To: design team
Subject: kick-off, fire-watch drone

The state forest service is tendering for a small foam flying wing drone with a steerable video camera. Its patrol crews look for smoke beyond the next ridge, from clearings without a runway. We plan 100 aircraft a year.

One person launches it by hand, and it lands on its belly on grass or forest track. It travels ready to fly on a truck shelf 1,350 mm wide and 650 mm deep, with 190 mm clear above the belly; soft parts may fold under. Ready to fly it weighs no more than 1.2 kg.

It flies for 18 minutes on one charge and makes headway against 8 m/s of wind. Propulsion is rated at 180 W on the crews' 11.1 V three-cell lithium packs, which have polarised twin 4 mm bullet plugs. The airframe takes 3 g in turns and gusts. It flies in dry summer weather, in air up to 40 °C.

The camera turns at least 80° to each side, and tilts at least 30° below and 50° above level, so that the horizon stays in view in a banked turn. The crew must also be able to swing the nose left or right with the wings held level, to keep a smoke column in the picture.

The ground stations exist: control on 433 MHz, and circularly polarised video on 1.2 GHz. The aircraft flies set routes by itself. If it comes down in the trees, a locator must go on sending for at least 6 hours without the main pack.

Crews change packs in the field without tools. No lead may fit the wrong signal socket on the flight controller.

We have the usual shop of a light-aircraft and model maker: foam, wood and sheet cutting, machining, wire and sheet forming, printing, laminating and electronics assembly. Moulders, finishers and the radio-control trade supply the rest.

# The design

**What the flight asks for**

I size for 1.0 kg, or 9.8 N. A hand throw gives roughly 7 to 8 m/s, so the wing has to fly at that speed. With a lift coefficient of 0.9, 0.34 m² stalls at √(2 × 9.8 / (1.225 × 0.34 × 0.9)) = 7.2 m/s. Two tapered halves give that area within a 1,200 mm span, with 32° of sweep on the leading edge and 17° on the hinge line. The aircraft is about 580 mm long.

At 3 g each half carries 14.7 N at about 250 mm from the root, which is 3.7 N m. For a belly landing I assume 20 g on everything bolted on.

**Camera in front, propeller behind**

A propeller in the nose would turn in the picture, so the motor goes to the trailing edge. A camera under the nose would take every landing, so it sits on top, with its tilt axis 85 mm above the belly. The price is a heavy tail, which the battery has to balance. The pack weighs 320 g, and moving it 10 mm shifts the balance point by about 3 mm, so it lies across the nose as far forward as it goes. I estimate the balance point at 224 mm behind the nose and 14 mm ahead of the neutral point. That margin is thin and must be checked on each aircraft.

**Swinging the nose with level wings**

The obvious answer is a rudder in each tip fin. The fins are only 74 mm high. Two flaps of about 2,400 mm² each, 0.26 m behind the balance point, give at most about 0.15 N m at 14 m/s.

Instead I split each trailing edge into an inner elevon and an outer drag rudder, each with its own servo. With one rudder 45° up and its elevon 30° down, that side shows about 0.012 m² to the wind. At 120 Pa, and with the lever of each panel, that brakes the tip with about 0.6 N m. The lift of the two panels partly cancels, and the autopilot trims out the rest with the other side. In normal flight all four panels work as elevons.

At 18 m/s the air presses with 198 Pa. On an elevon of 0.012 m², acting at half its width, that is about 0.05 N m at the hinge, and the rudder gets much the same. The servos stall at 0.18 N m and I rate them at a third of that, 0.06. Arm (14.5 mm) and horn (16 mm) are nearly equal, so the servo feels slightly less than the hinge does. With the drag rudder fully up, at 52°, the swung arm has only about 9.4 mm of lever left, so a stalled servo loads its rod with 0.18 / 0.0094 = 19 N. The longer rod, 1.5 mm stainless wire, buckles at about 36 N.

**A foam wing with a carbon frame**

At 100 a year I don't want a mould 600 mm long, so the cores are milled from expanded polypropylene of 24 g a litre. It shrugs off landings that would crack balsa. The section blends in straight lines from root to tip, and most pockets have 3.5 mm corners for the cutter.

Foam this light can't carry the bending. Two swept carbon tubes alone would meet in a glued mitre at the root, where 3.7 N m on a 4 mm tube section (8.7 mm³) means over 400 MPa, far beyond epoxy. So two more tubes run straight across the root, and plywood wedges fill the forks where they meet the swept pair. Counting only the cross tubes, the root sees 3,700 / (2 × 8.7) = 213 MPa, and 213 × 1.2 = 256 MPa at the full 1.2 kg. Pultruded carbon takes some 600 MPa in compression along its fibres, where it is weaker than in tension.

The panels are the same foam, hinged with tape on the top face. The fins are cut from 6 mm sheet.

**Holding the motor on foam**

A plywood wall glued straight to the trailing edge would have a face 41 × 11 mm. The 70 g motor group at 20 g is 14 N, about 26 mm behind that face, and pulls the foam with some 0.45 MPa. I don't trust it with that.

Two 3 mm plywood plates therefore grip an 11 mm tongue of foam from above and below. The lower one runs 83 mm forward under the wing. The firewall slots into both, and two gussets brace it. All of these are laser-cut flat pieces that locate each other for gluing.

The 2212 outrunner gives 0.15 N m at its peak and 0.11 N m rated. A 9 × 4.7 inch propeller at 9,000 rpm needs an estimated 0.12 N m standing still, so full throttle is for launch and climb. The autopilot is set to hold the motor still until the crew arms it and the throw has carried the blades clear of the hand; the delay is to be tested. The inner ends of the elevons run fore and aft, 12 mm outside the blade tips.

**Camera head**

Two 9 g servos carry it, with a bent aluminium yoke on the pan servo and a cradle that tilts inside it. Camera and plate, about 30 g at 20 mm from the tilt axis, need 0.018 N m at 3 g; the servo is rated at 0.05. Pan travels 90° each way, tilt 45° down to 90° up.

**Power, radios and leads**

180 W at 11.1 V is 16 A, through a 30 A controller and a 60 A plug. The six servos stall together at 4.6 A on a 5 A regulator. That feed and the video feed each have a 5 A fuse. The main line has none, because a blown fuse would take the controls down with the motor; pulling the plug is the only off switch.

The autopilot's signal sockets have 5, 7, 8, 9 and 10 pins, so none of the leads that belong there fits a neighbour's. Nor do the plugs at the far units: they are four-way at the camera, the control receiver and the video transmitter, and six-way at the satellite receiver. Nine servo plugs on bare pins could be swapped or reversed, so those leads end together in one keyed plug of 28 ways. Its contacts are 2 mm apart, and no single servo plug fits its socket. The regulator's 4.6 A is shared by two 3 A contacts for each pole. To replace a camera servo, the shop pushes its three contacts out of the plug.

The video transmitter turns about 2.6 W into heat. Its finned sink hangs in a vent open to the belly. Three wire lobes send circular polarisation. The control aerial is a dipole with a stiff upper leg and a soft lower one. The locator draws 0.1 W from its own 0.9 Wh cell.

Flat leads stand on edge in slits 2.5 mm wide.

**Building and servicing it**

Cores, tubes, wedges and bay floor are glued first, then the motor mount. Panels, servos and rods follow, with each rod clamped at neutral. Then come fins, motor, camera head and electronics. The propeller goes on last, and the balance is checked after that, because its weight so far aft counts.

The pack slides 12 mm under a lip of foam and presses down onto hook tape, with 14 mm of finger room at each end. Most units sit on hook tape, tape or hot-melt and peel off.

**Check against the brief**

- Shelf: met. 1,200 mm wide (limit 1,350), about 580 mm long (650), 167 mm above the belly (190), with the propeller turned level.
- Mass, 1.2 kg: to be weighed. My aim of 925 g is already missed: the pieces add up to about 970 g, which leaves 230 g for leads, skin, nose weight and whatever the folding propeller adds. The limit of about 1.1 kg for a hot-day launch, below, leaves only 130 g.
- Hand launch: to be tested at the final weight. Stall is about 7 m/s at 1.0 kg, but 7.2 × √1.2 = 7.9 m/s at 1.2 kg, the most a throw gives before the motor starts. In the thinner air of a 40 °C day that becomes 8.3 m/s, which is too fast: the aircraft must stay under about 1.1 kg, or the wing needs more area.
- 18 minutes: to be tested. 80% of 46.6 Wh allows 124 W on average; I expect level flight to need about half.
- 8 m/s of wind: to be tested. The propeller's pitch speed is 18 m/s, and real speed will be lower.
- 180 W at 11.1 V, with the given plug: met.
- 3 g: the tubes pass by calculation, with 256 MPa at 1.2 kg against some 600; the glued forks are to be tested.
- Camera travel: met. It turns 90° to each side (80 asked) and tilts 45° down (30) and 90° up (50). At 45° down the nose fills the lower half of the picture, and to the side the wing blocks it; 30° is clear along the lens axis.
- Flat yaw: to be tested.
- Radio links and set routes: the equipment is fitted; range and routes are to be tested.
- Locator, 6 hours: met by calculation, 9 hours.
- Signal sockets: met. No two on the autopilot have the same number of pins, none has the four or six of the far units' plugs, and the servo leads share one keyed plug.
- Pack change without tools: met.
- 40 °C: to be tested, the transmitter above all. The electronics lie uncovered, so rain grounds the aircraft.
- Belly landing: missed. The blades reach 89 mm below the belly. The controller brakes the propeller but can't park it level, so blades will be lost. Blades that fold aft when braked must replace them, and the balance be worked out again.
- Production: suits 100 a year; not costed.

The weakness I watch most is twist. Bare foam panels and wing lose roll control as speed rises, and I estimate reversal at 20 to 24 m/s. The autopilot is therefore set to fly at 18 m/s at most. By satellite alone it could only estimate that speed, so an airspeed sensor sits on the right wing, with its tube reaching about 37 mm ahead of the leading edge; its reading is to be calibrated in flight. A gust can still use up the 2 m/s between, so wing and panels need a stiffening skin, sized by a twist test. Each 10 g of skin moves the balance point about 1 mm aft, towards the neutral point, and the pack can't go farther forward, so a weight in the nose must restore the balance.

The skin, the nose weight and the folding propeller are not in the model that follows, and all of them hold up release.

design.py (build123d, millimetres) builds the pieces and their assembly, and ends with product, the parts list, where each made piece names the folder of its shop programs. Its other words: bodies: what moves as one, the first standing still; joins: how the copies of a body hold; joints: a tree, each at 0 in the pose drawn; loops: pins that close a linkage; cables: drawn only; order: each copy with the way it comes from, and how far; show: about six seconds of the product at work; stands: false if it is held, hung or bolted down; in_place: wound, tied or threaded where it sits; yearly: how many are made in a year; spec: the ratings, loads, sizes and flows of such a product; drives: what moves each axis; tools: tool points with their payload; balances: it walks, flies, swims or balances. Part 1 of 3:

FILE: design.py
"""Foam flying wing drone: two elevons, two drag rudders, a pusher propeller and a pan-tilt camera.

Aircraft coordinates: origin under the nose in the plane of the flat belly, x to the right wing, y forward, z up.
side is 1 for the right wing and -1 for the left.
"""

import functools
import math
from collections import namedtuple

from build123d import *


FLYING_HEIGHT = 85
SIDES = {"Left": -1, "Right": 1}

# Wing core of bare foam, which the autopilot flies at 18 m/s at most; pairs are (root, tip)
SPAN = 1200
FIN_T = 6
CORE_SPAN = SPAN / 2 - FIN_T
ROOT_CHORD = 345  # nose to hinge line
RIBS = 7  # sections of the loft, blended evenly from root to tip
LE_SWEEP = 32
HINGE_SWEEP = 17
NOSE_Z = (16, 5)
HINGE_Z = (22, 11)
HEEL_Z = (11, 1.5)  # underside at the hinge line
CROWN_AT = (0, 0.11, 0.37, 0.66, 0.86)  # control points of the upper curve, as shares of its length
CROWN_Z = ((35, 54, 52, 35), (9, 18, 20, 15))
LAND, LAND_SLOPE = 20, 4  # flat strip ahead of the hinge line, for the tapes
CHIN_AT, CHIN_DROP = 0.08, 0.35  # control points of the lower nose curve
FLAT_FROM, FLAT_TO, REFLEX_AT = 0.25, 0.75, 0.87  # flat belly and reflex, as shares of the chord

# Square carbon tubes in the belly: the swept pair meets at the root under the bay's floor, and the cross spars' mitred ends are glued to their flanks
SPAR, SPAR_BORE, SPAR_PLAY = 4, 3, 0.1
SPAR_AT, SWEPT_SPAR_L = 0.33, 645
CROSS_SPARS = {"Front": -182, "Rear": -250}  # y
WEDGE_L, WEDGE_NOSE = 45, 6  # a plywood wedge fills the fork of each such joint
GROOVE, GROOVE_R = SPAR + SPAR_PLAY, 1.8

# Pockets in the top: centre, length and width, turn, floor height, corner radius
Pocket = namedtuple("Pocket", "name x y length width turn floor r")
POCKET_R = 3.5  # the cutter rounds the corners
BAY = Pocket("battery bay", 0, -130, 152, 70, 0, SPAR, 6)
BAY_FLOOR_T, BAY_PLAY = 1.5, 1  # a plywood floor, glued on the swept spars, carries the battery
LIP, LIP_R = 12, 16  # the battery's front edge is tucked under the bay's front wall
FINGER_NOTCH = Pocket("finger notch", 80, -142, 38, 46, 0, 24, 6)
BOARD_POCKET = Pocket("autopilot pocket", -4, -222, 52, 52, 0, 29, POCKET_R)
RECEIVER_POCKET = Pocket("receiver pocket", 342, -361, 76, 18, -38, 13, POCKET_R)
WHIP_POCKET = Pocket("whip pocket", 384, -388, 30, 28, -17, 13, POCKET_R)
VIDEO_POCKET = Pocket("transmitter pocket", -327, -349, 56, 28, 19, 18, POCKET_R)
VENT_L = 38  # under the transmitter the pocket is open to the belly, and air rises past both its sides
VIDEO_WELLS = [("transmitter plug well", 32, 16, 14, 0), ("coupling nut well", -30, 16, 14, -2), ("aerial elbow seat", -41, 14, 8, 1)]  # along the transmitter, length, width, floor above its own

# The leads stand on edge in their slit, one below and two abreast above it, which the walls grip
SLIT_CORNERS = [(62, -203), (148, -203), (186, -208), (246, -270), (282, -296), (318, -322), (474, -391)]
SLIT_STEPS = (1, 1, 4, 2, 2, 6)  # its floor steps down with the wing's top
SLIT = [(a[0] + (b[0] - a[0]) * k / n, a[1] + (b[1] - a[1]) * k / n) for a, b, n in zip(SLIT_CORNERS, SLIT_CORNERS[1:], SLIT_STEPS) for k in range(n)] + SLIT_CORNERS[-1:]
FILTER_FORK, ELEVON_FORK, RADIO_FORK = (SLIT.index(corner) for corner in SLIT_CORNERS[2:5])
SLIT_TO_RADIO = {-1: (291, -333), 1: (315, -339)}
SLIT_W, SLIT_DEPTH = 2.5, 9.8  # the leads' knife slit is routed
WELL, WELL_L = 8, 16  # where the leads come up out of the slit
COUPLER_POCKET = Pocket("coupler pocket", 448, -379.5, 30, 4.2, -24, 11, GROOVE_R)  # the rudder servo plugs into its extension lead here

# Fin, from the tip's leading edge: (aft, up)
FIN_CURVE = [(0, 5), (6, 16), (21, 29), (37, 41), (56, 52), (81, 62), (106, 70), (126, 73), (143, 74)]
FIN_HEEL = 129
FIN_CHIN = 8

# Panels, along the hinge line from the root
HINGE_GAP = 0.6
PANEL_T, PANEL_FLAT, PANEL_TAPER = 9, 19, 6.5
PANEL_BEVEL, PANEL_LAND = 41, 1  # the bevel under the hinge
PANEL_W, PANEL_WIDENS = 27, 0.049  # width at the root, and its gain per millimetre
Panel = namedtuple("Panel", "start end skew rod_at servo_ahead servo_z tapes throw")
PANELS = {
    "elevon": Panel(132, 427.5, (17, 11), 229, 111, 26, (149, 204, 255, 410), (-33, 30)),
    "rudder": Panel(430, 611, (11, 0), 481, 81, 18, (447, 506, 584), (-25, 52)),
}
POSE = {("Left", "elevon"): -30, ("Left", "rudder"): 45, ("Right", "elevon"): 0, ("Right", "rudder"): 0}  # trailing edge up
TAPE_W, TAPE_LEG, TAPE_T = 28, 16, 0.1
TAPE_STRIP = 8

# Micro servo: origin on the output's axis, under the ears; the long end lies toward -x
SERVO_L, SERVO_W, SERVO_AXIS = 22.8, 12.2, 6.1
SERVO_MID = SERVO_AXIS - SERVO_L / 2
SERVO_EARS, EAR_T, EAR_PITCH, EAR_HOLE = 32.3, 2.5, 27.8, 2
SERVO_UP, SERVO_DOWN = 6.8, 15.9
TOWER_D, TOWER_TOP, GEAR_COVER_D = 11.6, 10.8, 5.6
SPLINE_D, SPLINE_ROOT, SPLINE_TEETH, SPLINE_TOP = 4.8, 4.3, 21, 13.8  # the micro servo's 21-tooth spline
SPLINE_TAPPED = 6
LEAD_Z = 4 - SERVO_DOWN
ARM_HUB, ARM_LOW, ARM_TOP, ARM_T = 7.2, 11.3, 15, 1.5
ARM_R, ARM_TIP, ARM_HOLE = 14.5, 5.4, 2.45
SERVO_TORQUE = {"wing": 0.18, "camera": 0.15}  # stall, N m

# Swivel connector, pushrod and horn
SWIVEL_D, SWIVEL_H, STUD_D, STUD_L = 5.5, 7, 2.4, 3.2
CLIP_GROOVE, CLIP_GROOVE_W, CLIP_AT = 1.5, 0.5, 1.6  # for a DIN 6799 clip
ROD_D, ROD_Z = 1.5, 2.7
SWIVEL_HOLE, SWIVEL_HOLE_Z, SWIVEL_THREAD = 1.8, ROD_Z + 0.1, 4.5  # the clamp screw pins the rod in this hole
ROD_NOSE, ROD_KINK_AT, ROD_KINK = 6, 7, 5
ROD_R, ROD_STEP, ROD_TAIL = 2.25, 7.5, 5.5  # the Z-bend
ROD_RUN = {"elevon": 107.5, "rudder": 76}  # from the kink to the Z-bend
HORN_T, HORN_TIP, HORN_HOLE_AT, HORN_SPARES = 2.8, 2.8, (-3, 16), [(-4.5, 12), (-6, 8)]
HORN_EYE = ROD_D + 0.05  # drilled out to the wire: with the swivel's stud, a panel has 0.4 degrees of free play
HORN_LAND = 1.2  # the eye is countersunk from both sides, so that the Z-bend springs through and swivels
FOOT_W, FOOT_FROM, FOOT_TO, FOOT_T = 14, 4, 18.5, 1.4
HORN_SCREWS = [(-3.8, -15), (3.8, -10)]
HORN_SCREW_HOLE, HORN_PILOT = 2.7, 1.7
BACKPLATE_FROM, BACKPLATE_T = 7.2, 1.6
POST_D, POST_HOLE, POST_L = 4.8, 5, PANEL_T - 0.4  # the screws clamp the horn on these posts, which pinch the foam

# Motor mount
THRUST_Z = 25
PLY, WALL_T = 3, 6.5
WALL_Y, WALL_W, WALL_Z = -366, 41, (7, 42)
WALL_HOLE, WALL_PILOT, NOTCH_W = 10, 2, 3
SEAT_Z = (10, 21)  # the foam tongue between the two plates
PLATE_W, PLATE_Y, PLATE_R, PLATE_WINDOW = 58, (-352, -322), 4, 10
GUSSET_L, GUSSET_TAB, GUSSET_TAB_AT, GUSSET_KEY = 32, 10, 17, 7
KEEL_Y, KEEL_NOSE = -262, 24  # the lower plate runs on under the wing
TAB_PLAY = 0.3
CROSS_T, CROSS_HUB, CROSS_ARM, CROSS_R, CROSS_BORE = 3, 26, 7.5, 17, 7
M3_HOLE, M3_SINK = 3.4, 6.8

# Outrunner, along its axis from the base; four M3 holes in crossed pairs, 16 and 19 apart
MOTOR_D, MOTOR_L, MOTOR_BASE, MOTOR_COLLAR = 27.7, 26, 4, 2.5
STATOR_D, STATOR_L, STATOR_BORE = 22, 12, 8
SHAFT_D, SHAFT_L, SHAFT_BACK = 3.175, 41, 2
MOTOR_HOLES = [(8, 0), (0, 9.5), (-8, 0), (0, -9.5)]

# Collet adapter with a left-hand M5 stud, which the propeller's drag tightens, and the 9 x 4.7 inch propeller
COLLET_AT, COLLET_L, COLLET_CONE, CONE_ANGLE = 29.5, 22.5, 7, 10
COLLET_BORE, COLLET_DEEP, COLLET_SLIT = 3.2, 11, 0.6  # slides on the shaft, and is slit past the shaft's end
STUD_M, STUD_PITCH, THREAD_FROM = 5, 0.8, 12  # clamps hubs of 6.5 to 10
DRIVER_D, DRIVER_AT, DRIVER_L, DRIVER_BORE, DRIVER_EDGE = 13, 1, 6.5, 5.3, 1.5
NUT_D, NUT_BARREL, NUT_ARC, NUT_TIP = 12.5, 6, 16, 4
NUT_THREAD, NUT_DRILL, TOMMY_D = 9, 10, 2
EDGE = 0.4
PROP_PITCH, HUB_D, HUB_L = 119, 13, 9
BLADE = [(5, 4, -4, 4.5), (16, 8, -4.5, 3.4), (30, 12.5, -8, 2.6), (50, 14, -13, 2.1), (70, 14, -12, 1.7), (90, 12.5, -8.5, 1.3), (106, 10, -4.5, 1), (114.3, 6.5, -1, 0.7)]  # radius, edges, thickness

# Camera head
PAN_Y, PAN_Z = -62, 40
TILT_POSE, TILT_RANGE, PAN_RANGE = 85, (-45, 90), (-90, 90)
SHEET, BEND_R, CAMERA_PLATE_T = 2, 2, 1.5
YOKE_W, YOKE_DEPTH, TILT_H, CHEEK_R, CHEEK_KNEE = 48, 18, 30, 7, 18
HUB_HOLE, HUB_SLOT, ARM_SCREW_HOLE = 7.3, 5.5, 5
TILT_ARM_R, TILT_ARM_LEAN, FINGER_W = 24, 50, 6  # the tilt servo's arm leans aft to a finger of the yoke
WINDOW_PLAY = 0.3
PIVOT_D, PIVOT_L, PIVOT_FLANGE, PIVOT_FLANGE_T, PIVOT_PLAY = 4, 3.2, 6.5, 0.8, 0.6  # the idle side's bearing
BUSH_D, BUSH_BORE = PIVOT_D - 0.06, 2.1
TILT_SERVO_X = ARM_TOP - ARM_T - YOKE_W / 2  # the ears' underside
CRADLE_Y, CRADLE_Z, CRADLE_TAIL = 6.5, (-23, 18), 4.5
CRADLE_X = YOKE_W / 2 - SHEET - PIVOT_PLAY
CAMERA, CAMERA_T, CAMERA_HOLES, CAMERA_TAPPED, CAMERA_PLATE_W = 36, 12, 28, 5.5, 42
LENS_D, LENS_HEAD, LENS_L = 12, 15, 17  # M12 x 0.5 lens
M2, M2_CORE, M2_HOLE = 2, 1.6, 2.4

# Autopilot
BOARD, BOARD_T, BOARD_R, BOARD_PAD_T = 48, 1.6, 2, 3
PIN_PITCH, PLUG_H = 2.54, 14  # 0.1 inch servo plugs
GANG_X, GANG_W, GANG_L, GANG_H, GANG_MATED, GANG_KEY = -18.5, 8, 30, 8, 16.5, 2  # one keyed plug for all the channels' leads
GANG_WAYS, GANG_PITCH, GANG_HOLE = 28, 2, 0.9  # in two rows; no 0.1 inch plug fits them
CHANNELS = ["pan", "tilt", "Left rudder", "Left elevon", "receiver", "Right elevon", "Right rudder", "throttle", "regulator"]  # front to back
Socket = namedtuple("Socket", "x y turn pins")  # no two on the board have the same number of pins, and none has the 4 or 6 of the far units' plugs, so that no lead fits a wrong one
SOCKETS = {"sensor": Socket(-3, -20, 0, 9), "lamp": Socket(-7.5, 20, 180, 8), "gps": Socket(20, 0, 90, 7), "airspeed": Socket(20, 14.5, 90, 10), "telemetry": Socket(20, -12.5, 90, 5)}  # the last is free for a ground link
GH_PITCH, GH_ENDS, GH_DEPTH, GH_H, GH_WALL, GH_MATED = 1.25, 4.5, 4.25, 4.05, 0.7, 7.3  # JST GH, top entry
USB_AT, USB_SHELL, USB_MOUTH = (5.5, 21), (7.5, 2.5, 6.7), (6.9, 1.85, 3.5)  # USB Micro-B, upright: set-up, missions and firmware
USB_LEGS = [*[(0.65 * k, 0.22 - k % 2, 0.44) for k in range(-2, 3)], (-3.575, 0, 1.35), (3.575, 0, 1.35)]  # x, y, hole
SERVO_PLUG_W, SERVO_PLUG_T = 3 * PIN_PITCH + 0.2, PIN_PITCH - 0.06
SHROUD_W, SHROUD_T, SHROUD_DEEP, SHROUD_BACK = 10.3, 4, 11, 7  # an extension lead's socket

# Gear on top of the wing: place and turn, then length, width and height
Unit = namedtuple("Unit", "x y turn length width height")
PAD_T, BEDDED = 1, 0.1  # flat things dent the curved foam a little
BATTERY = Unit(0, -108, 0, 124, 50, 24)  # right forward it balances the wing 224 behind the nose, 14 ahead of its neutral point
BATTERY_PAD = Unit(0, -120, 0, 120, 25, PAD_T)  # under its rear half
CONTROLLER = Unit(-2, -306, -4, 60, 25, 9)
SENSOR = Unit(-81, -256, 97, 44, 16, 8)
REGULATOR = Unit(-104, -279, 98, 38, 21, 7)
FILTER = Unit(-150, -222, -50, 56, 19, 9)
LAMP = Unit(-52, -221, 12, 22, 8, 3)
BUZZER = Unit(-38, -203, 0, 11, 11, 7)
AIRSPEED = Unit(150, -157, 90, 30, 16, 8)
PITOT_D, PITOT_BORE, PITOT_L = 4, 1.5, 85  # its tube reaches into clean air ahead of the leading edge
GPS = Unit(126, -240, 0, 25, 32, 6)
ALARM = Unit(-172, -305, 104, 34, 19, 9)
SPARE_PAD = Unit(-132, -308, 97, 42, 22, PAD_T)
TIP_PAD = Unit(549, -413, -4, 36, 44, PAD_T)
BEACON_CELL = Unit(548, -417, -4, 31.5, 20, 5)
BEACON = Unit(546, -415, -4, 26, 20, 9)
AERIAL_TABS = [Unit(394, -294, -35, 22, 16, PAD_T), Unit(468, -340, -35, 22, 16, PAD_T)]
RECEIVER = Unit(RECEIVER_POCKET.x - 4, RECEIVER_POCKET.y + 3, RECEIVER_POCKET.turn, 52, 17, 7)
VIDEO = Unit(VIDEO_POCKET.x, VIDEO_POCKET.y, VIDEO_POCKET.turn, 50, 22, 8)
HEAT_SINK, SINK_BASE, SINK_FIN, SINK_FINS = (34, 20, 12), 1.5, 0.8, 7  # under the transmitter
WHIP_BASE = Unit(WHIP_POCKET.x, WHIP_POCKET.y, WHIP_POCKET.turn, 26, 24, 9)
PLUG_AT, PLUG_TURN, PLUG_RISE = (-93, -215, 43), 101, 22
PLUG_D, PLUG_PITCH, PLUG_L, PLUG_NOSE, PLUG_LAP = 7.6, 7.4, 19, 5.6, 8  # 4 mm bullets in a polarised twin housing
BULLET_D, BULLET_L = 5, 26  # 3.5 mm bullets in their sleeves
FEED_FUSES = [Unit(-102, -234, 230, 8, 3, 3), Unit(-107, -228, 225, 8, 3, 3)]  # in the regulator's feed and the video's, where they branch off
ELEVON_COUPLERS = [Unit(x, -241, 90, PLUG_H + SHROUD_BACK, SHROUD_W, SHROUD_T) for x in (-64, 59)]  # the elevon servos plug into their extension leads here
TIE_W, TIE_T, LEAD_TIE_BORE, PHASE_TIE_BORE = 2.5, 1, 3.6, 5.4
TIE_HEAD = (4.7, 5, 3.6)
TIES = [(44, -275, 0, LEAD_TIE_BORE), (48, -309, 0, PHASE_TIE_BORE), (49, -356, 40, PHASE_TIE_BORE)]  # round the servo leads, and round the phase leads before and after their bullets
LEAD_TAPES = [Unit(-50, -83, 90, 22, 18, 2.4), Unit(-88, -128, 0, 22, 18, 2.4)]  # take the pull off the camera head's leads
TAPE_BRIDGE = 7
PATCHES = [Unit(x, y, turn, 38, 18, TAPE_T) for x, y, turn in [(-206, -206, 17), (-179, -236, 72), (91, -200, 0), (130, -200, 0), (376, -412, -17), (410, -392, 73)]]  # clear tape over the slit and round the whip

# Leads; the flat ones go by their thickness
Lead = namedtuple("Lead", "d cores")
POWER_LEAD, PHASE_LEAD, FEED_LEAD, FINE_WIRE = Lead(3, 1), Lead(2.4, 1), Lead(1.6, 1), Lead(1.2, 1)  # 14, 16, 20 and 26 AWG
SERVO_LEAD, TWIN_LEAD, QUAD_LEAD, SOCKET_LEAD, RAIL_LEAD = Lead(1.2, 3), Lead(1.2, 2), Lead(1.2, 4), Lead(1.2, 6), Lead(1.6, 2)
COAX, AERIAL_WIRE = Lead(1.2, 2), Lead(0.8, 1)

# Aerials
WHIP_D, WHIP_L, WHIP_AT, WHIP_DEEP, WHIP_LEAN, WHIP_R = 1.2, 152, (1, 8), 6, 7, 10
STEM_REACH, STEM_RISE, STEM_D, STEM_HUB_R = 41, 38, 3.6, 3
SMA_D, SMA_PITCH, SMA_JACK, SMA_LAP, SMA_NUT, SMA_NUT_L = 6.35, 0.706, 6, 4, 8, 7.5  # SMA coupling, 1/4-36
TRAIL_D, TRAIL_HOLE, TRAIL_REACH, TRAIL_R = 1.8, 2.5, 88, 80  # the dipole's lower leg hangs through the wing
LOBE_WIRE, LOBE_R, LOBE_ARC, LOBE_CORNER, LOBE_TILT, LOBE_TURN = 1, 68, 105, 2, 45, 37


def sin(angle):
    return math.sin(math.radians(angle))


def cos(angle):
    return math.cos(math.radians(angle))


def tan(angle):
    return math.tan(math.radians(angle))


def solve(f, low, high):
    """The root of f between low and high."""
    for _ in range(40):
        mid = (low + high) / 2
        low, high = (mid, high) if f(low) * f(mid) > 0 else (low, mid)
    return low


# ---------------------------------------------------------------- the wing's shape

def section(end):
    """Control points (x, y, z) of the root (0) or tip (1) section, curve by curve, from the nose over the top and back."""
    x = end * CORE_SPAN
    nose, hinge = -x * tan(LE_SWEEP), -ROOT_CHORD - x * tan(HINGE_SWEEP)
    chord = nose - hinge
    run, land_z = chord - LAND, HINGE_Z[end] + LAND * tan(LAND_SLOPE)
    heights = (*CROWN_Z[end], land_z + (1 - CROWN_AT[-1]) * run * tan(LAND_SLOPE))
    tip, land, top, heel = (x, nose, NOSE_Z[end]), (x, hinge + LAND, land_z), (x, hinge, HINGE_Z[end]), (x, hinge, HEEL_Z[end])
    belly = lambda share, z=0: (x, nose - share * chord, z)
    return {
        "crown": [tip, *[(x, nose - share * run, z) for share, z in zip(CROWN_AT, heights)], land],
        "land": [land, top],
        "hinge face": [top, heel],
        "reflex": [heel, belly(REFLEX_AT), belly(FLAT_TO)],
        "flat": [belly(FLAT_TO), belly(FLAT_FROM)],
        "chin": [belly(FLAT_FROM), belly(CHIN_AT), belly(0, CHIN_DROP * NOSE_Z[end]), tip],
    }


def skin(curve, u, v):
    """The point of the right core's skin at u along a curve and v from root to tip."""
    pairs = list(zip(section(0)[curve], section(1)[curve]))
    n = len(pairs) - 1
    weights = [math.comb(n, k) * u**k * (1 - u) ** (n - k) for k in range(n + 1)]
    return tuple(sum(w * (a[i] + (b[i] - a[i]) * v) for w, (a, b) in zip(weights, pairs)) for i in range(3))


@functools.cache
def top_z(x, y):
    v = abs(x) / CORE_SPAN
    _, land_y, land_z = skin("crown", 1, v)
    if y <= land_y:
        return land_z - (land_y - y) * tan(LAND_SLOPE)
    return skin("crown", solve(lambda u: skin("crown", u, v)[1] - y, 0, 1), v)[2]


def on_top(unit, lift=0):
    """Lying on the wing's top."""
    x, y = unit.x, unit.y
    up = Vector(top_z(x - 5, y) - top_z(x + 5, y), top_z(x, y - 5) - top_z(x, y + 5), 10).normalized()
    way = Vector(cos(unit.turn), sin(unit.turn), 0)
    return Plane((x, y, top_z(x, y) - BEDDED), x_dir=way - up * way.dot(up), z_dir=up).location * Pos(0, 0, lift)


def in_pocket(unit, pocket):
    return Pos(unit.x, unit.y, pocket.floor) * Rot(0, 0, unit.turn)


def hinge_at(side, station):
    """On the hinge axis: X along it toward the right, Y forward in the plane of the land."""
    root, (x, y, z) = Vector(section(0)["land"][1]), section(1)["land"][1]
    along = (Vector(side * x, y, z) - root).normalized()
    up = (along * side).cross(Vector(0, cos(LAND_SLOPE), sin(LAND_SLOPE)))
    return Plane(root + along * station, x_dir=along * side, z_dir=up).location * Pos(0, -HINGE_GAP / 2, 0)


def servo_at(side, panel):
    station = panel.rod_at - ARM_R
    x = station * cos(HINGE_SWEEP) + panel.servo_ahead * sin(HINGE_SWEEP)
    y = -ROOT_CHORD - station * sin(HINGE_SWEEP) + panel.servo_ahead * cos(HINGE_SWEEP)
    return side * x, y, panel.servo_z, 90 - side * HINGE_SWEEP


def servo_pockets(name, x, y, z, turn):
    """A recess for the ears, a pocket for the case and a way up for the lead."""
    pocket = lambda what, ahead, length, width, floor: Pocket(f"{name} {what}", x + ahead * cos(turn), y + ahead * sin(turn), length, width, turn, floor, POCKET_R)
    return [
        pocket("servo ears", SERVO_MID, SERVO_EARS + 5, SERVO_W + 0.2, z),
        pocket("servo case", SERVO_MID, SERVO_L + 5, SERVO_W + 0.2, z - SERVO_DOWN - 0.1),
        pocket("servo lead", SERVO_AXIS + 3, 15, WELL, z + LEAD_Z - 2),
    ]


def slit_runs():
    """Each straight of the slit, with its floor."""
    return [(a, b, math.ceil(2 * (max(top_z(*a), top_z(*b)) - SLIT_DEPTH)) / 2) for a, b in zip(SLIT, SLIT[1:])]


def battery_lip():
    """The undercut in the bay's front wall: its floor is level with the battery's pad."""
    return Pocket("battery lip", 0, BAY.y + BAY.width / 2 + LIP - LIP_R, BAY.length - 2 * BAY_PLAY, 2 * LIP_R, 0, BAY.floor + BAY_FLOOR_T + PAD_T, LIP_R)


def coupler_pocket(side):
    return COUPLER_POCKET._replace(x=side * COUPLER_POCKET.x, turn=side * COUPLER_POCKET.turn)


def video_pockets():
    p = VIDEO_POCKET
    return [p, *[Pocket(name, p.x + along * cos(p.turn), p.y + along * sin(p.turn), length, width, p.turn, p.floor + rise, POCKET_R) for name, along, length, width, rise in VIDEO_WELLS]]


def top_pockets(side):
    well = Pocket("lead well", side * SLIT[0][0], SLIT[0][1], WELL_L, WELL, 0, slit_runs()[0][2], POCKET_R)
    seat = Pocket("mount seat", 0, PLATE_Y[1] - 25, PLATE_W + 1, 51, 0, SEAT_Z[1], POCKET_R)
    pockets = [BAY, BOARD_POCKET, well, seat, coupler_pocket(side), *servo_pockets("pan", 0, PAN_Y, PAN_Z, -90)]
    for name, panel in PANELS.items():
        pockets += servo_pockets(name, *servo_at(side, panel))
    return pockets + ([FINGER_NOTCH, RECEIVER_POCKET, WHIP_POCKET] if side > 0 else video_pockets())


def slits(side):
    """The main slit, and the branches to the elevon servo and to the radio."""
    runs = slit_runs()
    x, y, _, turn = servo_at(1, PANELS["elevon"])
    branches = [(SLIT[ELEVON_FORK], (x + 13 * cos(turn), y + 13 * sin(turn)), runs[ELEVON_FORK][2]), (SLIT[RADIO_FORK], SLIT_TO_RADIO[side], runs[RADIO_FORK][2])]
    return [((side * a[0], a[1]), (side * b[0], b[1]), floor) for a, b, floor in runs + branches]


SPAR_Y, SPAR_TIP_Y = (s["crown"][0][1] * (1 - SPAR_AT) + s["land"][1][1] * SPAR_AT for s in (section(0), section(1)))
SPAR_SWEEP = math.degrees(math.atan2(SPAR_Y - SPAR_TIP_Y, CORE_SPAN))


def spar_x(y, aft=0):
    """Where the right swept spar's axis, or a line so far aft of it, crosses y."""
    return (SPAR_Y - aft / cos(SPAR_SWEEP) - y) / tan(SPAR_SWEEP)


def spar_fork(side, y):
    """In the point of the fork between a swept and a cross spar, with x along its middle."""
    return Pos(side * spar_x(y + SPAR / 2, SPAR / 2), y + SPAR / 2, 0) * Rot(0, 0, 90 + side * (90 - SPAR_SWEEP / 2))


def wedge_seats(side):
    """The point and the two corners of each seat, which lie in the grooves."""
    point, base = -SPAR / 2 / sin(SPAR_SWEEP / 2), WEDGE_L + SPAR_PLAY
    half = (base - point) * tan(SPAR_SWEEP / 2)
    return [[tuple((spar_fork(side, y) * Pos(*corner)).position)[:2] for corner in ((point, 0), (base, -half), (base, half))] for y in CROSS_SPARS.values()]


def belly_pockets(side):
    groove = lambda name, x, y, turn, length: Pocket(f"{name} spar groove", x, y, length, GROOVE, turn, GROOVE, GROOVE_R)
    reach = SWEPT_SPAR_L / 2
    return [
        groove("swept", side * reach * cos(SPAR_SWEEP), SPAR_Y - reach * sin(SPAR_SWEEP), -side * SPAR_SWEEP, SWEPT_SPAR_L + 2 * SPAR),
        *[groove(name.lower(), 0, y, 0, 2 * spar_x(y) + SPAR / 2) for name, y in CROSS_SPARS.items()],
        Pocket("keel seat", 0, (KEEL_Y + WALL_Y) / 2, PLATE_W + 1, KEEL_Y - WALL_Y + 1, 0, SEAT_Z[0], POCKET_R),
        *[VIDEO_POCKET._replace(name="transmitter vent", length=VENT_L, floor=VIDEO_POCKET.floor + 1)] * (side < 0),
    ]


def trail_hole():
    return tuple((in_pocket(WHIP_BASE, WHIP_POCKET) * Pos(*WHIP_AT, 0)).position)[:2]


def make_core(side):
    with BuildPart() as core:
        for share in (k / (RIBS - 1) for k in range(RIBS)):
            with BuildSketch(Plane.YZ.offset(side * share * CORE_SPAN)):
                with BuildLine():
                    for root, tip in zip(section(0).values(), section(1).values()):
                        points = [Vector(a[1:]) * (1 - share) + Vector(b[1:]) * share for a, b in zip(root, tip)]
                        (Bezier if len(points) > 2 else Line)(*points)
                make_face()
        loft()
        for pockets, way in ((top_pockets(side), 1), (belly_pockets(side), -1)):
            for p in pockets:
                with BuildSketch(Plane.XY.offset(p.floor)):
                    with Locations((p.x, p.y)):
                        RectangleRounded(p.length, p.width, p.r, rotation=p.turn)
                extrude(amount=way * 50, mode=Mode.SUBTRACT)
        lip = battery_lip()
        with BuildSketch(Plane.XY.offset(lip.floor)):
            with Locations((lip.x, lip.y)):
                SlotOverall(lip.length, lip.width)
        extrude(amount=BATTERY.height + BAY_PLAY, mode=Mode.SUBTRACT)
        with BuildSketch(Plane.XY.offset(GROOVE)):
            for corners in wedge_seats(side):
                Polygon(*corners, align=None)
        extrude(amount=-2 * GROOVE, mode=Mode.SUBTRACT)
        for a, b, floor in slits(side):
            with BuildSketch(Plane.XY.offset(floor)):
                SlotCenterPoint(((a[0] + b[0]) / 2, (a[1] + b[1]) / 2), b, SLIT_W)
            extrude(amount=20, mode=Mode.SUBTRACT)
        if side > 0:
            with BuildSketch(Plane.XY.offset(-1)):
                with Locations(trail_hole()):
                    Circle(TRAIL_HOLE / 2)
            extrude(amount=WHIP_POCKET.floor + 2, mode=Mode.SUBTRACT)
    return core.part


def make_left_core():
    return make_core(-1)


def make_right_core():
    return make_core(1)


def make_spar(outline):
    with BuildPart() as spar:
        with BuildSketch():
            Polygon(*outline, align=None)
        extrude(amount=SPAR / 2, both=True)
        Cylinder(SPAR_BORE / 2, 2 * SPAN, rotation=(0, 90, 0), mode=Mode.SUBTRACT)
    return spar.part


def make_swept_spar():
    """Along x from its mitre at the root."""
    half = SPAR / 2
    return make_spar([(-half * tan(SPAR_SWEEP), half), (half * tan(SPAR_SWEEP), -half), (SWEPT_SPAR_L, -half), (SWEPT_SPAR_L, half)])


def make_cross_spar(y):
    half = SPAR / 2
    front, back = spar_x(y + half, half), spar_x(y - half, half)
    return make_spar([(-back, -half), (back, -half), (front, half), (-front, half)])


def make_spar_wedge():
    with BuildPart() as wedge:
        with BuildSketch():
            Polygon(*[(x, way * x * tan(SPAR_SWEEP / 2)) for x, way in ((WEDGE_NOSE, -1), (WEDGE_L, -1), (WEDGE_L, 1), (WEDGE_NOSE, 1))], align=None)
        extrude(amount=SPAR)
    return wedge.part


def make_bay_floor():
    with BuildPart() as floor:
        with BuildSketch():
            RectangleRounded(BAY.length - BAY_PLAY, BAY.width - BAY_PLAY, BAY.r)
        extrude(amount=BAY_FLOOR_T)
    return floor.part


def make_fin():
    with BuildPart() as fin:
        with BuildSketch():
            with BuildLine():
                Spline(*FIN_CURVE)
                Polyline(FIN_CURVE[-1], (FIN_HEEL, 0), (FIN_CHIN, 0), FIN_CURVE[0])
            make_face()
        extrude(amount=FIN_T)
    return fin.part


# ---------------------------------------------------------------- panels and their linkages

def panel_outline(side, panel):
    """Corners in the panel's own plane, whose origin is on the hinge axis at its inner end."""
    width = lambda station: PANEL_W + PANEL_WIDENS * station
    length, inner, outer = panel.end - panel.start, width(panel.start), width(panel.end)
    corners = [(0, -HINGE_GAP / 2), (inner * tan(panel.skew[0]), -inner), (length + outer * tan(panel.skew[1]), -outer), (length, -HINGE_GAP / 2)]
    return [(side * x, y) for x, y in corners][::side]


def panel_profile():
    """(y, z) from the nose along the underside."""
    nose, reach = -HINGE_GAP / 2, 60
    return [(nose, -PANEL_LAND), (nose - (PANEL_T - PANEL_LAND) * tan(PANEL_BEVEL), -PANEL_T), (-PANEL_FLAT, -PANEL_T), (-reach, -PANEL_T + (reach - PANEL_FLAT) * tan(PANEL_TAPER))]


def horn_x(side, panel):
    return side * (panel.rod_at - panel.start) - ROD_STEP / 2


def make_panel(side, panel):
    with BuildPart() as part:
        with BuildSketch():
            Polygon(*panel_outline(side, panel), align=None)
        extrude(amount=-PANEL_T)
        with BuildSketch(Plane.YZ):
            under = panel_profile()
            Polygon((1, 1), (under[-1][0], 1), *under[::-1], (1, under[0][1]), align=None)
        extrude(amount=CORE_SPAN, both=True, mode=Mode.INTERSECT)
        with Locations(*[(horn_x(side, panel) + x, y) for x, y in HORN_SCREWS]):
            Hole(POST_HOLE / 2)
    return part.part


def make_left_elevon():
    return make_panel(-1, PANELS["elevon"])


def make_right_elevon():
    return make_panel(1, PANELS["elevon"])


def make_left_rudder():
    return make_panel(-1, PANELS["rudder"])


def make_right_rudder():
    return make_panel(1, PANELS["rudder"])


def make_hinge_tape(name, kind):
    """A narrow strip along the whole hinge with wide patches over it, folded as the panel stands."""
    side, panel, angle = SIDES[name], PANELS[kind], POSE[name, kind]
    length = panel.end - panel.start
    knee = (TAPE_T * tan(angle / 2), TAPE_T)
    with BuildPart() as tape:
        for middle, width, leg in [(length / 2, length - 4, TAPE_STRIP / 2), *[(station - panel.start, TAPE_W, TAPE_LEG) for station in panel.tapes]]:
            tail = (-leg * cos(angle), leg * sin(angle))
            with BuildSketch(Plane.YZ.offset(side * middle)):
                Polygon((leg, 0), (leg, TAPE_T), knee, (tail[0] + TAPE_T * sin(angle), tail[1] + TAPE_T * cos(angle)), tail, (0, 0), align=None)
            extrude(amount=width / 2, both=True)
    return tape.part


def make_horn():
    with BuildPart() as horn:
        with BuildSketch():
            with Locations((0, -(FOOT_FROM + FOOT_TO) / 2)):
                RectangleRounded(FOOT_W, FOOT_TO - FOOT_FROM, 2)
            with Locations(*HORN_SCREWS):
                Circle(HORN_SCREW_HOLE / 2, mode=Mode.SUBTRACT)
        extrude(amount=FOOT_T)
        with BuildSketch(Plane.YZ):
            y, z = HORN_HOLE_AT
            Polygon((-FOOT_FROM, FOOT_T), (y + HORN_TIP * cos(30), z - HORN_TIP * sin(30)), (y - HORN_TIP * cos(45), z + HORN_TIP * sin(45)), (1 - FOOT_TO, FOOT_T), align=None)
            with Locations(HORN_HOLE_AT):
                Circle(HORN_TIP)
            with Locations(HORN_HOLE_AT, *HORN_SPARES):
                Circle(HORN_EYE / 2, mode=Mode.SUBTRACT)
        extrude(amount=HORN_T / 2, both=True)
        with Locations(*[Location((way * HORN_T / 2, *HORN_HOLE_AT), (0, way * 90, 0)) for way in (-1, 1)]):
            CounterSinkHole(HORN_EYE / 2, (HORN_EYE + HORN_T - HORN_LAND) / 2, depth=HORN_T / 2, counter_sink_angle=90)
    return horn.part


def make_backplate():
    with BuildPart() as plate:
        with BuildSketch():
            with Locations((0, -(BACKPLATE_FROM + FOOT_TO) / 2)):
                RectangleRounded(FOOT_W, FOOT_TO - BACKPLATE_FROM, 2)
        extrude(amount=-BACKPLATE_T)
        with BuildSketch():
            with Locations(*HORN_SCREWS):
                Circle(POST_D / 2)
        extrude(amount=POST_L)
        with Locations(*[(x, y, POST_L) for x, y in HORN_SCREWS]):
            Hole(HORN_PILOT / 2)
    return plate.part


def rod_eye(kind):
    """The middle of the Z-bend, from the connector's centre."""
    return Vector(-ROD_STEP / 2, -ROD_KINK_AT - ROD_RUN[kind] * cos(ROD_KINK), -ROD_RUN[kind] * sin(ROD_KINK))


def make_pushrod(kind):
    eye, aft = rod_eye(kind), Vector(0, -cos(ROD_KINK), -sin(ROD_KINK))
    step = Vector(ROD_STEP / 2, 0, 0)
    with BuildPart() as rod:
        with BuildLine() as path:
            FilletPolyline((0, ROD_NOSE, 0), (0, -ROD_KINK_AT, 0), eye + step, eye - step, eye - step + aft * ROD_TAIL, radius=ROD_R)
        with BuildSketch(Plane.XZ.offset(-ROD_NOSE)):
            Circle(ROD_D / 2)
        sweep(path=path.line)
    return rod.part


def make_elevon_rod():
    return make_pushrod("elevon")


def make_rudder_rod():
    return make_pushrod("rudder")


def drilled(d, depth):
    """A drilled hole's half section from z = 0 upward, with the drill's point."""
    return [(0, 0), (d / 2, 0), (d / 2, depth), (0, depth + d / 2 / tan(59))]


def make_swivel():
    """Stands on the servo arm at z = 0; its stud goes through the arm and takes an E-clip."""
    with BuildPart() as swivel:
        Cylinder(SWIVEL_D / 2, SWIVEL_H, align=(Align.CENTER, Align.CENTER, Align.MIN))
        Cylinder(STUD_D / 2, STUD_L, align=(Align.CENTER, Align.CENTER, Align.MAX))
        chamfer(swivel.edges().group_by(Axis.Z)[-1] + swivel.edges().group_by(Axis.Z)[0], EDGE / 2)
        with BuildSketch(Plane.XY.offset(-CLIP_AT)):
            Circle(STUD_D)
            Circle(CLIP_GROOVE / 2, mode=Mode.SUBTRACT)
        extrude(amount=-CLIP_GROOVE_W, mode=Mode.SUBTRACT)
        with Locations((0, 0, SWIVEL_H)):
            Hole(M2 / 2, SWIVEL_THREAD)
        with Locations(Location((0, 0, SWIVEL_HOLE_Z), (90, 0, 0))):
            Cylinder(SWIVEL_HOLE / 2, 2 * SWIVEL_D, mode=Mode.SUBTRACT)
    return swivel.part


Linkage = namedtuple("Linkage", "servo swing arm swivel rod panel horn eye")


@functools.cache
def linkage(side, kind, angle):
    """Where the pieces between servo and panel stand when the panel is raised by angle; swing turns the arm forward."""
    panel = PANELS[kind]
    x, y, z, turn = servo_at(side, panel)
    servo = Pos(x, y, z) * Rot(0, 0, turn)
    raised = hinge_at(side, panel.start) * Rot(-angle, 0, 0)
    horn = raised * Pos(horn_x(side, panel), 0, 0)
    eye, own = (horn * Pos(0, *HORN_HOLE_AT)).position, rod_eye(kind)
    arm = lambda swing: servo * Rot(0, 0, side * (swing - 90))
    centre = lambda swing: (arm(swing) * Pos(ARM_R, 0, ARM_TOP + ROD_Z)).position
    swing = solve(lambda a: (eye - centre(a)).length - own.length, -75, 75)
    reach = eye - centre(swing)
    flex = solve(lambda a: own.Y * sin(a) + own.Z * cos(a) - reach.Z, -20, 20)
    yaw = math.degrees(math.atan2(reach.Y, reach.X) - math.atan2(own.Y * cos(flex) - own.Z * sin(flex), own.X))
    middle = Pos(centre(swing)) * Rot(0, 0, yaw)
    return Linkage(servo, swing, arm(swing), middle * Pos(0, 0, -ROD_Z), middle * Rot(flex, 0, 0), raised, horn, eye)


# ---------------------------------------------------------------- servos

def spline_outline(play=0):
    radii = (SPLINE_D / 2 + play, SPLINE_ROOT / 2 + play)
    return [(radii[k % 2] * cos(180 * k / SPLINE_TEETH), radii[k % 2] * sin(180 * k / SPLINE_TEETH)) for k in range(2 * SPLINE_TEETH)]


def make_servo_case():
    with BuildPart() as case:
        with BuildSketch(Plane.XY.offset(-SERVO_DOWN)):
            with Locations((SERVO_MID, 0)):
                RectangleRounded(SERVO_L, SERVO_W, 0.6)
        extrude(amount=SERVO_UP + SERVO_DOWN)
        for z in (3.6, -10.2):  # seams between lid, middle and floor
            with BuildSketch(Plane.XY.offset(z)):
                with Locations((SERVO_MID, 0)):
                    Rectangle(SERVO_L + 1, SERVO_W + 1)
                    Rectangle(SERVO_L - 0.5, SERVO_W - 0.5, mode=Mode.SUBTRACT)
            extrude(amount=0.25, mode=Mode.SUBTRACT)
        with BuildSketch():
            with Locations((SERVO_MID, 0)):
                RectangleRounded(SERVO_EARS, SERVO_W, 1)
                with GridLocations(EAR_PITCH, 1, 2, 1):
                    Circle(EAR_HOLE / 2, mode=Mode.SUBTRACT)
        extrude(amount=EAR_T)
        with BuildSketch(Plane.XY.offset(SERVO_UP)):
            Circle(TOWER_D / 2)
            with Locations((-TOWER_D / 2 - 0.8, 0)):
                Circle(GEAR_COVER_D / 2)
        extrude(amount=TOWER_TOP - SERVO_UP)
        with Locations((0, 0, TOWER_TOP)):
            Hole(SPLINE_D / 2 + 0.05, SERVO_UP)
        with Locations((SERVO_AXIS, 0, LEAD_Z)):
            Box(2, 3.9, 1.7, mode=Mode.SUBTRACT)  # the lead's outlet
    return case.part


def make_servo_output():
    with BuildPart() as output:
        with BuildSketch(Plane.XY.offset(TOWER_TOP - SERVO_UP + 0.05)):
            Circle(SPLINE_D / 2)
        extrude(amount=SERVO_UP)
        with BuildSketch(Plane.XY.offset(TOWER_TOP)):
            Polygon(*spline_outline(), align=None)
        extrude(amount=SPLINE_TOP - TOWER_TOP)
        with Locations((0, 0, SPLINE_TOP)):
            Hole(M2 / 2, SPLINE_TAPPED)
    return output.part


def make_servo_arm(ways=(0,), reach=ARM_R):
    """From the servo's bag, with its outer hole drilled out to the swivel's stud."""
    with BuildPart() as arm:
        with BuildSketch(Plane.XY.offset(ARM_LOW)):
            Circle(ARM_HUB / 2)
        extrude(amount=ARM_TOP - ARM_LOW)
        with BuildSketch(Plane.XY.offset(ARM_TOP - ARM_T)):
            for way in ways:
                with Locations(Rot(0, 0, way)):
                    Polygon((0, -ARM_HUB / 2 + 0.3), (reach, -ARM_TIP / 2), (reach, ARM_TIP / 2), (0, ARM_HUB / 2 - 0.3), align=None)
                    with Locations((reach, 0)):
                        Circle(ARM_TIP / 2)
                        Circle(ARM_HOLE / 2, mode=Mode.SUBTRACT)
                    with Locations((reach - 4, 0), (reach - 7, 0)):
                        Circle(0.5, mode=Mode.SUBTRACT)
        extrude(amount=ARM_T)
        with BuildSketch(Plane.XY.offset(ARM_LOW)):
            Polygon(*spline_outline(0.03), align=None)
        extrude(amount=SPLINE_TOP - ARM_LOW, mode=Mode.SUBTRACT)
        with Locations((0, 0, ARM_TOP)):
            Hole(M2_HOLE / 2)
    return arm.part


# ---------------------------------------------------------------- motor mount

WALL_FRONT = WALL_Y + WALL_T
CROSS_SCREWS = [(CROSS_R * cos(a), CROSS_R * sin(a)) for a in range(45, 360, 90)]


def make_firewall():
    """Origin on the thrust line, on the face toward the motor."""
    low, high = (z - THRUST_Z for z in WALL_Z)
    with BuildPart() as wall:
        with BuildSketch():
            with Locations((0, (low + high) / 2)):
                Rectangle(WALL_W, high - low)
            for bottom, top in ((SEAT_Z[0] - 2 * PLY, SEAT_Z[0]), (SEAT_Z[1], SEAT_Z[1] + PLY + GUSSET_KEY + TAB_PLAY)):
                with Locations((0, (bottom + top) / 2 - THRUST_Z)):
                    with GridLocations(WALL_W, 1, 2, 1):
                        Rectangle(2 * NOTCH_W, top - bottom, mode=Mode.SUBTRACT)
            Circle(WALL_HOLE / 2, mode=Mode.SUBTRACT)
            with Locations(*CROSS_SCREWS):
                Circle(WALL_PILOT / 2, mode=Mode.SUBTRACT)
        extrude(amount=-WALL_T)
    return wall.part


def make_plate(keel):
    """Origin in the middle of the firewall's front face; two prongs reach into its notches."""
    back, front = (y - WALL_FRONT for y in PLATE_Y)
    with BuildPart() as plate:
        with BuildSketch():
            with Locations((0, (back + front) / 2)):
                RectangleRounded(PLATE_W, front - back, PLATE_R)
            with Locations((0, (back - WALL_T) / 2)):
                Rectangle(WALL_W, back + WALL_T)
            with Locations((0, -WALL_T)):
                Rectangle(WALL_W - 2 * NOTCH_W + TAB_PLAY, 2 * WALL_T, mode=Mode.SUBTRACT)
            if keel:
                root, nose = front - PLATE_R, KEEL_Y - WALL_FRONT
                Polygon((-PLATE_W / 2, root), (PLATE_W / 2, root), (KEEL_NOSE / 2, nose), (-KEEL_NOSE / 2, nose), align=None)
            else:
                with Locations((0, GUSSET_TAB_AT + GUSSET_TAB / 2)):
                    with GridLocations(WALL_W - PLY, 1, 2, 1):
                        Rectangle(PLY + TAB_PLAY, GUSSET_TAB + TAB_PLAY, mode=Mode.SUBTRACT)
                    with GridLocations(1.5 * PLATE_WINDOW, 1, 2, 1):
                        Circle(PLATE_WINDOW / 2, mode=Mode.SUBTRACT)
        extrude(amount=PLY)
    return plate.part


def make_mount_plate():
    return make_plate(False)


def make_keel_plate():
    return make_plate(True)


def make_gusset():
    """x forward from the firewall, y up from the top plate."""
    high, tab_end = WALL_Z[1] - SEAT_Z[1] - PLY, GUSSET_TAB_AT + GUSSET_TAB
    with BuildPart() as gusset:
        with BuildSketch():
            Polygon((-WALL_T, 0), (GUSSET_TAB_AT, 0), (GUSSET_TAB_AT, -PLY), (tab_end, -PLY), (tab_end, 0), (GUSSET_L, 0), (GUSSET_L, PLY),
                    (PLY, high), (0, high), (0, GUSSET_KEY), (-WALL_T, GUSSET_KEY), align=None)
        extrude(amount=PLY)
    return gusset.part


def make_motor_cross():
    """z = 0 lies on the firewall; the motor's screws are sunk from that side."""
    with BuildPart() as cross:
        with BuildSketch() as outline:
            Circle(CROSS_HUB / 2)
            for turn in (0, 90):
                SlotCenterToCenter(2 * CROSS_R, CROSS_ARM, rotation=turn)
            Circle(CROSS_BORE / 2, mode=Mode.SUBTRACT)
            with PolarLocations(CROSS_R, 4):
                Circle(M3_HOLE / 2, mode=Mode.SUBTRACT)
        extrude(amount=CROSS_T)
        with Locations(*[Location((x, y, 0), (180, 0, 0)) for x, y in MOTOR_HOLES]):
            CounterSinkHole(M3_HOLE / 2, M3_SINK / 2, counter_sink_angle=90)
    return cross.part


# ---------------------------------------------------------------- motor, adapter and propeller

UP = (Align.CENTER, Align.CENTER, Align.MIN)
DOWN = (Align.CENTER, Align.CENTER, Align.MAX)


def make_motor_base():
    with BuildPart() as base:
        Cylinder(MOTOR_D / 2, MOTOR_BASE, align=UP)
        chamfer(base.edges().group_by(Axis.Z)[0], 1.5)
        Cylinder(STATOR_BORE / 2, MOTOR_L - 5, align=UP)  # carries the stator and two ball bearings
        with Locations((0, 0, MOTOR_BASE)):
            with Locations(*MOTOR_HOLES):
                Hole(3 / 2)
            with PolarLocations(9, 4, 45):
                Hole(2.2)
        Hole(SHAFT_D / 2 + 0.03)
    return base.part


def make_motor_stator():
    with BuildPart() as stator:
        with Locations((0, 0, MOTOR_L / 2)):
            Cylinder(STATOR_D / 2, STATOR_L)
            Cylinder(STATOR_D / 2 - 1, STATOR_L + 4)  # the coils stand out at both ends
            Cylinder(STATOR_BORE / 2, MOTOR_L, mode=Mode.SUBTRACT)
            with PolarLocations(STATOR_D * 0.42, 12):
                Box(STATOR_D * 0.3, 0.9, MOTOR_L, mode=Mode.SUBTRACT)
    return stator.part


def make_motor_bell():
    gap, skirt, shoulder = STATOR_D / 2 + 0.3, MOTOR_BASE + 0.5, MOTOR_L - 4
    with BuildPart() as bell:
        with BuildSketch(Plane.XZ):
            Polygon((0, -SHAFT_BACK), (SHAFT_D / 2, -SHAFT_BACK), (SHAFT_D / 2, MOTOR_L - 4.9), (3.5, MOTOR_L - 4.9), (3.5, MOTOR_L - 2), (gap - 2, MOTOR_L - 2), (gap, shoulder),
                    (gap, skirt), (MOTOR_D / 2, skirt), (MOTOR_D / 2, shoulder), (MOTOR_D / 2 - 3.5, MOTOR_L), (4, MOTOR_L), (4, MOTOR_L + MOTOR_COLLAR),
                    (SHAFT_D / 2, MOTOR_L + MOTOR_COLLAR), (SHAFT_D / 2, SHAFT_L - SHAFT_BACK), (0, SHAFT_L - SHAFT_BACK), align=None)
        revolve(axis=Axis.Z)
        chamfer(bell.edges().filter_by(GeomType.CIRCLE).group_by(Axis.Z)[-1], EDGE)
        with Locations((0, 0, MOTOR_L)):
            with PolarLocations(7.2, 6):
                Hole(2.1, 3)  # cooling air
    return bell.part


def cone_r(z):
    """The collet's cone, from its mouth."""
    return STUD_M / 2 + (COLLET_CONE - z) * tan(CONE_ANGLE)


def make_collet():
    with BuildPart() as collet:
        with BuildSketch(Plane.XZ):
            Polygon((0, 0), (cone_r(0), 0), (STUD_M / 2, COLLET_CONE), (STUD_M / 2, COLLET_L - EDGE), (STUD_M / 2 - EDGE, COLLET_L), (0, COLLET_L), align=None)
        revolve(axis=Axis.Z)
        with Locations(Rot(180, 0, 0)):
            CounterSinkHole(COLLET_BORE / 2, COLLET_BORE / 2 + EDGE, depth=COLLET_DEEP, counter_sink_angle=90)
        Box(2 * STUD_M, COLLET_SLIT, COLLET_DEEP, align=UP, mode=Mode.SUBTRACT)
    return collet.part


def make_driver():
    """Slides on the collet's cone and squeezes it; the propeller bears on its face."""
    mouth, r = cone_r(DRIVER_AT), DRIVER_D / 2
    throat = (mouth - DRIVER_BORE / 2) / tan(CONE_ANGLE)
    with BuildPart() as driver:
        with BuildSketch(Plane.XZ):
            Polygon((mouth, 0), (r - DRIVER_EDGE, 0), (r, DRIVER_EDGE), (r, DRIVER_L), (DRIVER_BORE / 2, DRIVER_L), (DRIVER_BORE / 2, throat), align=None)
        revolve(axis=Axis.Z)
    return driver.part


NUT_CENTRE = NUT_BARREL + math.sqrt((NUT_ARC - NUT_TIP) ** 2 - (NUT_ARC - NUT_D / 2) ** 2)
NUT_BLEND = ((NUT_ARC - NUT_D / 2) * NUT_TIP / (NUT_ARC - NUT_TIP), NUT_CENTRE + (NUT_CENTRE - NUT_BARREL) * NUT_TIP / (NUT_ARC - NUT_TIP))

def make_spinner_nut():
    with BuildPart() as nut:
        with BuildSketch(Plane.XZ):
            with BuildLine():
                Polyline((0, NUT_CENTRE + NUT_TIP), (0, 0), (NUT_D / 2, 0), (NUT_D / 2, NUT_BARREL))
                RadiusArc((NUT_D / 2, NUT_BARREL), NUT_BLEND, -NUT_ARC)
                RadiusArc(NUT_BLEND, (0, NUT_CENTRE + NUT_TIP), -NUT_TIP)
            make_face()
        revolve(axis=Axis.Z)
        Cylinder(STUD_M / 2, NUT_THREAD, align=UP, mode=Mode.SUBTRACT)
        with BuildSketch(Plane.XZ):
            Polygon(*drilled(STUD_M - STUD_PITCH, NUT_DRILL), align=None)
        revolve(axis=Axis.Z, mode=Mode.SUBTRACT)
        with Locations(Location((0, 0, NUT_CENTRE), (0, 90, 0))):
            Cylinder(TOMMY_D / 2, NUT_D, mode=Mode.SUBTRACT)
    return nut.part


def make_propeller():
    """Turns clockwise seen from +z, and blows toward +z."""
    with BuildPart() as propeller:
        for way in (1, -1):
            for r, lead, trail, thick in BLADE:
                pitch = min(math.degrees(math.atan(PROP_PITCH / (2 * math.pi * r))), 35)
                chord = Vector(0, -way * cos(pitch), -sin(pitch))
                with BuildSketch(Plane((way * r, 0, HUB_L / 2 + 1), x_dir=chord, z_dir=(way, 0, 0))):
                    with Locations(((lead + trail) / 2, 0)):
                        Ellipse((lead - trail) / 2, thick / 2)
            loft()
        Cylinder(HUB_D / 2, HUB_L, align=UP)
        Hole(STUD_M / 2 + 0.03)
    return propeller.part


# ---------------------------------------------------------------- camera head

FINGER_AT = (-TILT_ARM_R * sin(TILT_ARM_LEAN), TILT_H - TILT_ARM_R * cos(TILT_ARM_LEAN))


def make_yoke():
    """Lies on the pan arm; the tilt axis runs along x at TILT_H."""
    half = YOKE_W / 2
    with BuildPart() as yoke:
        with BuildSketch(Plane.XZ) as channel:
            with Locations((0, TILT_H)):
                RectangleRounded(YOKE_W, 2 * TILT_H, BEND_R + SHEET)
            with Locations((0, TILT_H + SHEET)):
                RectangleRounded(YOKE_W - 2 * SHEET, 2 * TILT_H, BEND_R, mode=Mode.SUBTRACT)
        extrude(amount=YOKE_DEPTH / 2, both=True)
        with BuildSketch(Plane.YZ):
            Polygon((-YOKE_DEPTH / 2, 0), (YOKE_DEPTH / 2, 0), (YOKE_DEPTH / 2, CHEEK_KNEE), (CHEEK_R, TILT_H), (-CHEEK_R, TILT_H), (-YOKE_DEPTH / 2, CHEEK_KNEE), align=None)
            with Locations((0, TILT_H)):
                Circle(CHEEK_R)
        extrude(amount=half, both=True, mode=Mode.INTERSECT)
        with BuildSketch(Plane.YZ.offset(-half)):
            SlotCenterPoint((FINGER_AT[0] / 2, FINGER_AT[1]), FINGER_AT, FINGER_W)
        extrude(amount=SHEET)
        with BuildSketch(Plane.YZ.offset(-half)):  # the tilt servo's spline drops in through the slot, and the arm's hub locks it
            with Locations((0, TILT_H)):
                Circle(HUB_HOLE / 2)
                Rectangle(HUB_SLOT, 2 * CHEEK_R, align=(Align.CENTER, Align.MIN))
            with Locations(FINGER_AT):
                Circle(M2 / 2)
        extrude(amount=SHEET, mode=Mode.SUBTRACT)
        with BuildSketch(Plane.YZ.offset(half)):
            with Locations((0, TILT_H)):
                Circle(PIVOT_D / 2)
        extrude(amount=-SHEET, mode=Mode.SUBTRACT)
        with BuildSketch():
            Circle(ARM_SCREW_HOLE / 2)
            with GridLocations(2 * ARM_R, 1, 2, 1):
                Circle(M2 / 2)
        extrude(amount=SHEET, mode=Mode.SUBTRACT)
    return yoke.part


EAR_Z = [SERVO_MID + way * EAR_PITCH / 2 for way in (-1, 1)]
CRADLE_WINDOW = [SERVO_MID + way * (SERVO_L / 2 + WINDOW_PLAY) for way in (-1, 1)]
CRADLE_RELIEF = 6  # the servo's window runs on through the bend


def make_cradle():
    """Origin on the tilt axis, camera looking along +y: a web, two tabs for the servo's ears and a lug for the pivot."""
    low, high = CRADLE_Z
    back, width = CRADLE_Y + SHEET, CRADLE_X - TILT_SERVO_X
    with BuildPart() as cradle:
        with BuildSketch(Plane.XY.offset(low)):
            with Locations((TILT_SERVO_X + width / 2, back - 20)):
                RectangleRounded(width, 40, BEND_R + SHEET)
                RectangleRounded(width - 2 * SHEET, 40 - 2 * SHEET, BEND_R, mode=Mode.SUBTRACT)
            with Locations((0, -CRADLE_TAIL)):
                Rectangle(2 * YOKE_W, 60, align=(Align.CENTER, Align.MAX), mode=Mode.SUBTRACT)
        extrude(amount=high - low)
        with BuildSketch(Plane.YZ.offset(TILT_SERVO_X)):
            with Locations((0, SERVO_MID)):
                Rectangle(YOKE_W, CRADLE_WINDOW[1] - CRADLE_WINDOW[0])
        extrude(amount=CRADLE_RELIEF, mode=Mode.SUBTRACT)
        with BuildSketch(Plane.YZ.offset(TILT_SERVO_X)):
            with Locations(*[(0, z) for z in EAR_Z]):
                Circle(M2 / 2)
        extrude(amount=SHEET, mode=Mode.SUBTRACT)
        with BuildSketch(Plane.YZ.offset(CRADLE_X)):
            Circle(M2 / 2)
        extrude(amount=-SHEET, mode=Mode.SUBTRACT)
        with BuildSketch(Plane.XZ.offset(-back)):
            with Locations((CAMERA_HOLES / 2, 0)):
                with GridLocations(1, CAMERA_HOLES, 1, 2):
                    Circle(M2_HOLE / 2)
        extrude(amount=SHEET, mode=Mode.SUBTRACT)
    return cradle.part


def make_camera_plate():
    with BuildPart() as plate:
        with BuildSketch():
            RectangleRounded(CAMERA_PLATE_W, CAMERA + 1, 2)
            with GridLocations(CAMERA_HOLES, CAMERA_HOLES, 2, 2):
                Circle(M2_HOLE / 2, mode=Mode.SUBTRACT)
        extrude(amount=CAMERA_PLATE_T)
    return plate.part


def make_pivot_bush():
    """z = 0 bears on the cradle."""
    with BuildPart() as bush:
        Cylinder(BUSH_D / 2, PIVOT_L, align=UP)
        with Locations((0, 0, PIVOT_L)):
            Cylinder(PIVOT_FLANGE / 2, PIVOT_FLANGE_T, align=UP)
        chamfer(bush.edges().group_by(Axis.Z)[0], EDGE / 2)
        Hole(BUSH_BORE / 2)
    return bush.part


def make_camera():
    with BuildPart() as camera:
        with BuildSketch():
            RectangleRounded(CAMERA, CAMERA, 3.5)
        extrude(amount=CAMERA_T)
        chamfer(camera.edges().group_by(Axis.Z)[-1], 3)
        with Locations((0, 0, CAMERA_T)):
            Cylinder(LENS_HEAD / 2, 6, align=UP)  # lens holder
            Cylinder(LENS_D / 2, LENS_L, align=UP)
        with Locations((0, 0, CAMERA_T + LENS_L)):
            Cylinder(LENS_HEAD / 2, 7, align=DOWN)
            Cone(3, 5.5, 1.5, align=DOWN, mode=Mode.SUBTRACT)
        with GridLocations(CAMERA_HOLES, CAMERA_HOLES, 2, 2):
            Cylinder(M2 / 2, CAMERA_TAPPED, align=UP, mode=Mode.SUBTRACT)
        extrude(port_mouth("camera"), amount=GH_WALL - GH_H, mode=Mode.SUBTRACT)
    return camera.part


# ---------------------------------------------------------------- autopilot

def gang_mouth(grip=0):
    """The section that the gang plug and its socket share; the cut corner is the key."""
    x, y = GANG_W / 2 - GH_WALL + grip, GANG_L / 2 - GH_WALL + grip
    return [(-x, -y), (x, -y), (x, y), (GANG_KEY - x, y), (-x, y - GANG_KEY)]


def make_autopilot():
    with BuildPart() as board:
        with BuildSketch():
            RectangleRounded(BOARD, BOARD, BOARD_R)
            with Locations((GANG_X, 0)):
                with GridLocations(GANG_PITCH, GANG_PITCH, 2, GANG_WAYS // 2):
                    Circle(GANG_HOLE / 2, mode=Mode.SUBTRACT)
            for x, y, hole in USB_LEGS:
                with Locations((USB_AT[0] + x, USB_AT[1] + y)):
                    Circle(hole / 2, mode=Mode.SUBTRACT)
        extrude(amount=BOARD_T)
    return board.part


def make_usb_socket():
    with BuildPart() as socket:
        Box(*USB_SHELL, align=UP)
        chamfer(socket.edges().filter_by(Axis.Z).group_by(Axis.Y)[0], 0.9)
        with BuildSketch(Plane.XY.offset(USB_SHELL[2])) as mouth:
            Rectangle(*USB_MOUTH[:2])
            chamfer(mouth.vertices().group_by(Axis.Y)[0], 0.75)
            with Locations((0, 0.3)):
                Rectangle(5, 0.6, mode=Mode.SUBTRACT)  # the tongue
        extrude(amount=-USB_MOUTH[2], mode=Mode.SUBTRACT)
        for x, y, hole in USB_LEGS:
            with Locations((x, y)):
                Cylinder(0.35 * hole, BOARD_T + 0.6, align=DOWN)
    return socket.part


def make_gang_socket():
    with BuildPart() as socket:
        Box(GANG_W, GANG_L, GANG_H, align=UP)
        with BuildSketch(Plane.XY.offset(GH_WALL)):
            Polygon(*gang_mouth(), align=None)
        extrude(amount=GANG_H, mode=Mode.SUBTRACT)
        with Locations((0, 0, -3)):
            with GridLocations(GANG_PITCH, GANG_PITCH, 2, GANG_WAYS // 2):
                Box(0.5, 0.5, 3.3, align=UP)
    return socket.part


def make_gang_plug():
    with BuildPart() as plug:
        with BuildSketch(Plane.XY.offset(GH_WALL)):
            Polygon(*gang_mouth(0.01), align=None)
        extrude(amount=GANG_MATED - GH_WALL)
    return plug.part
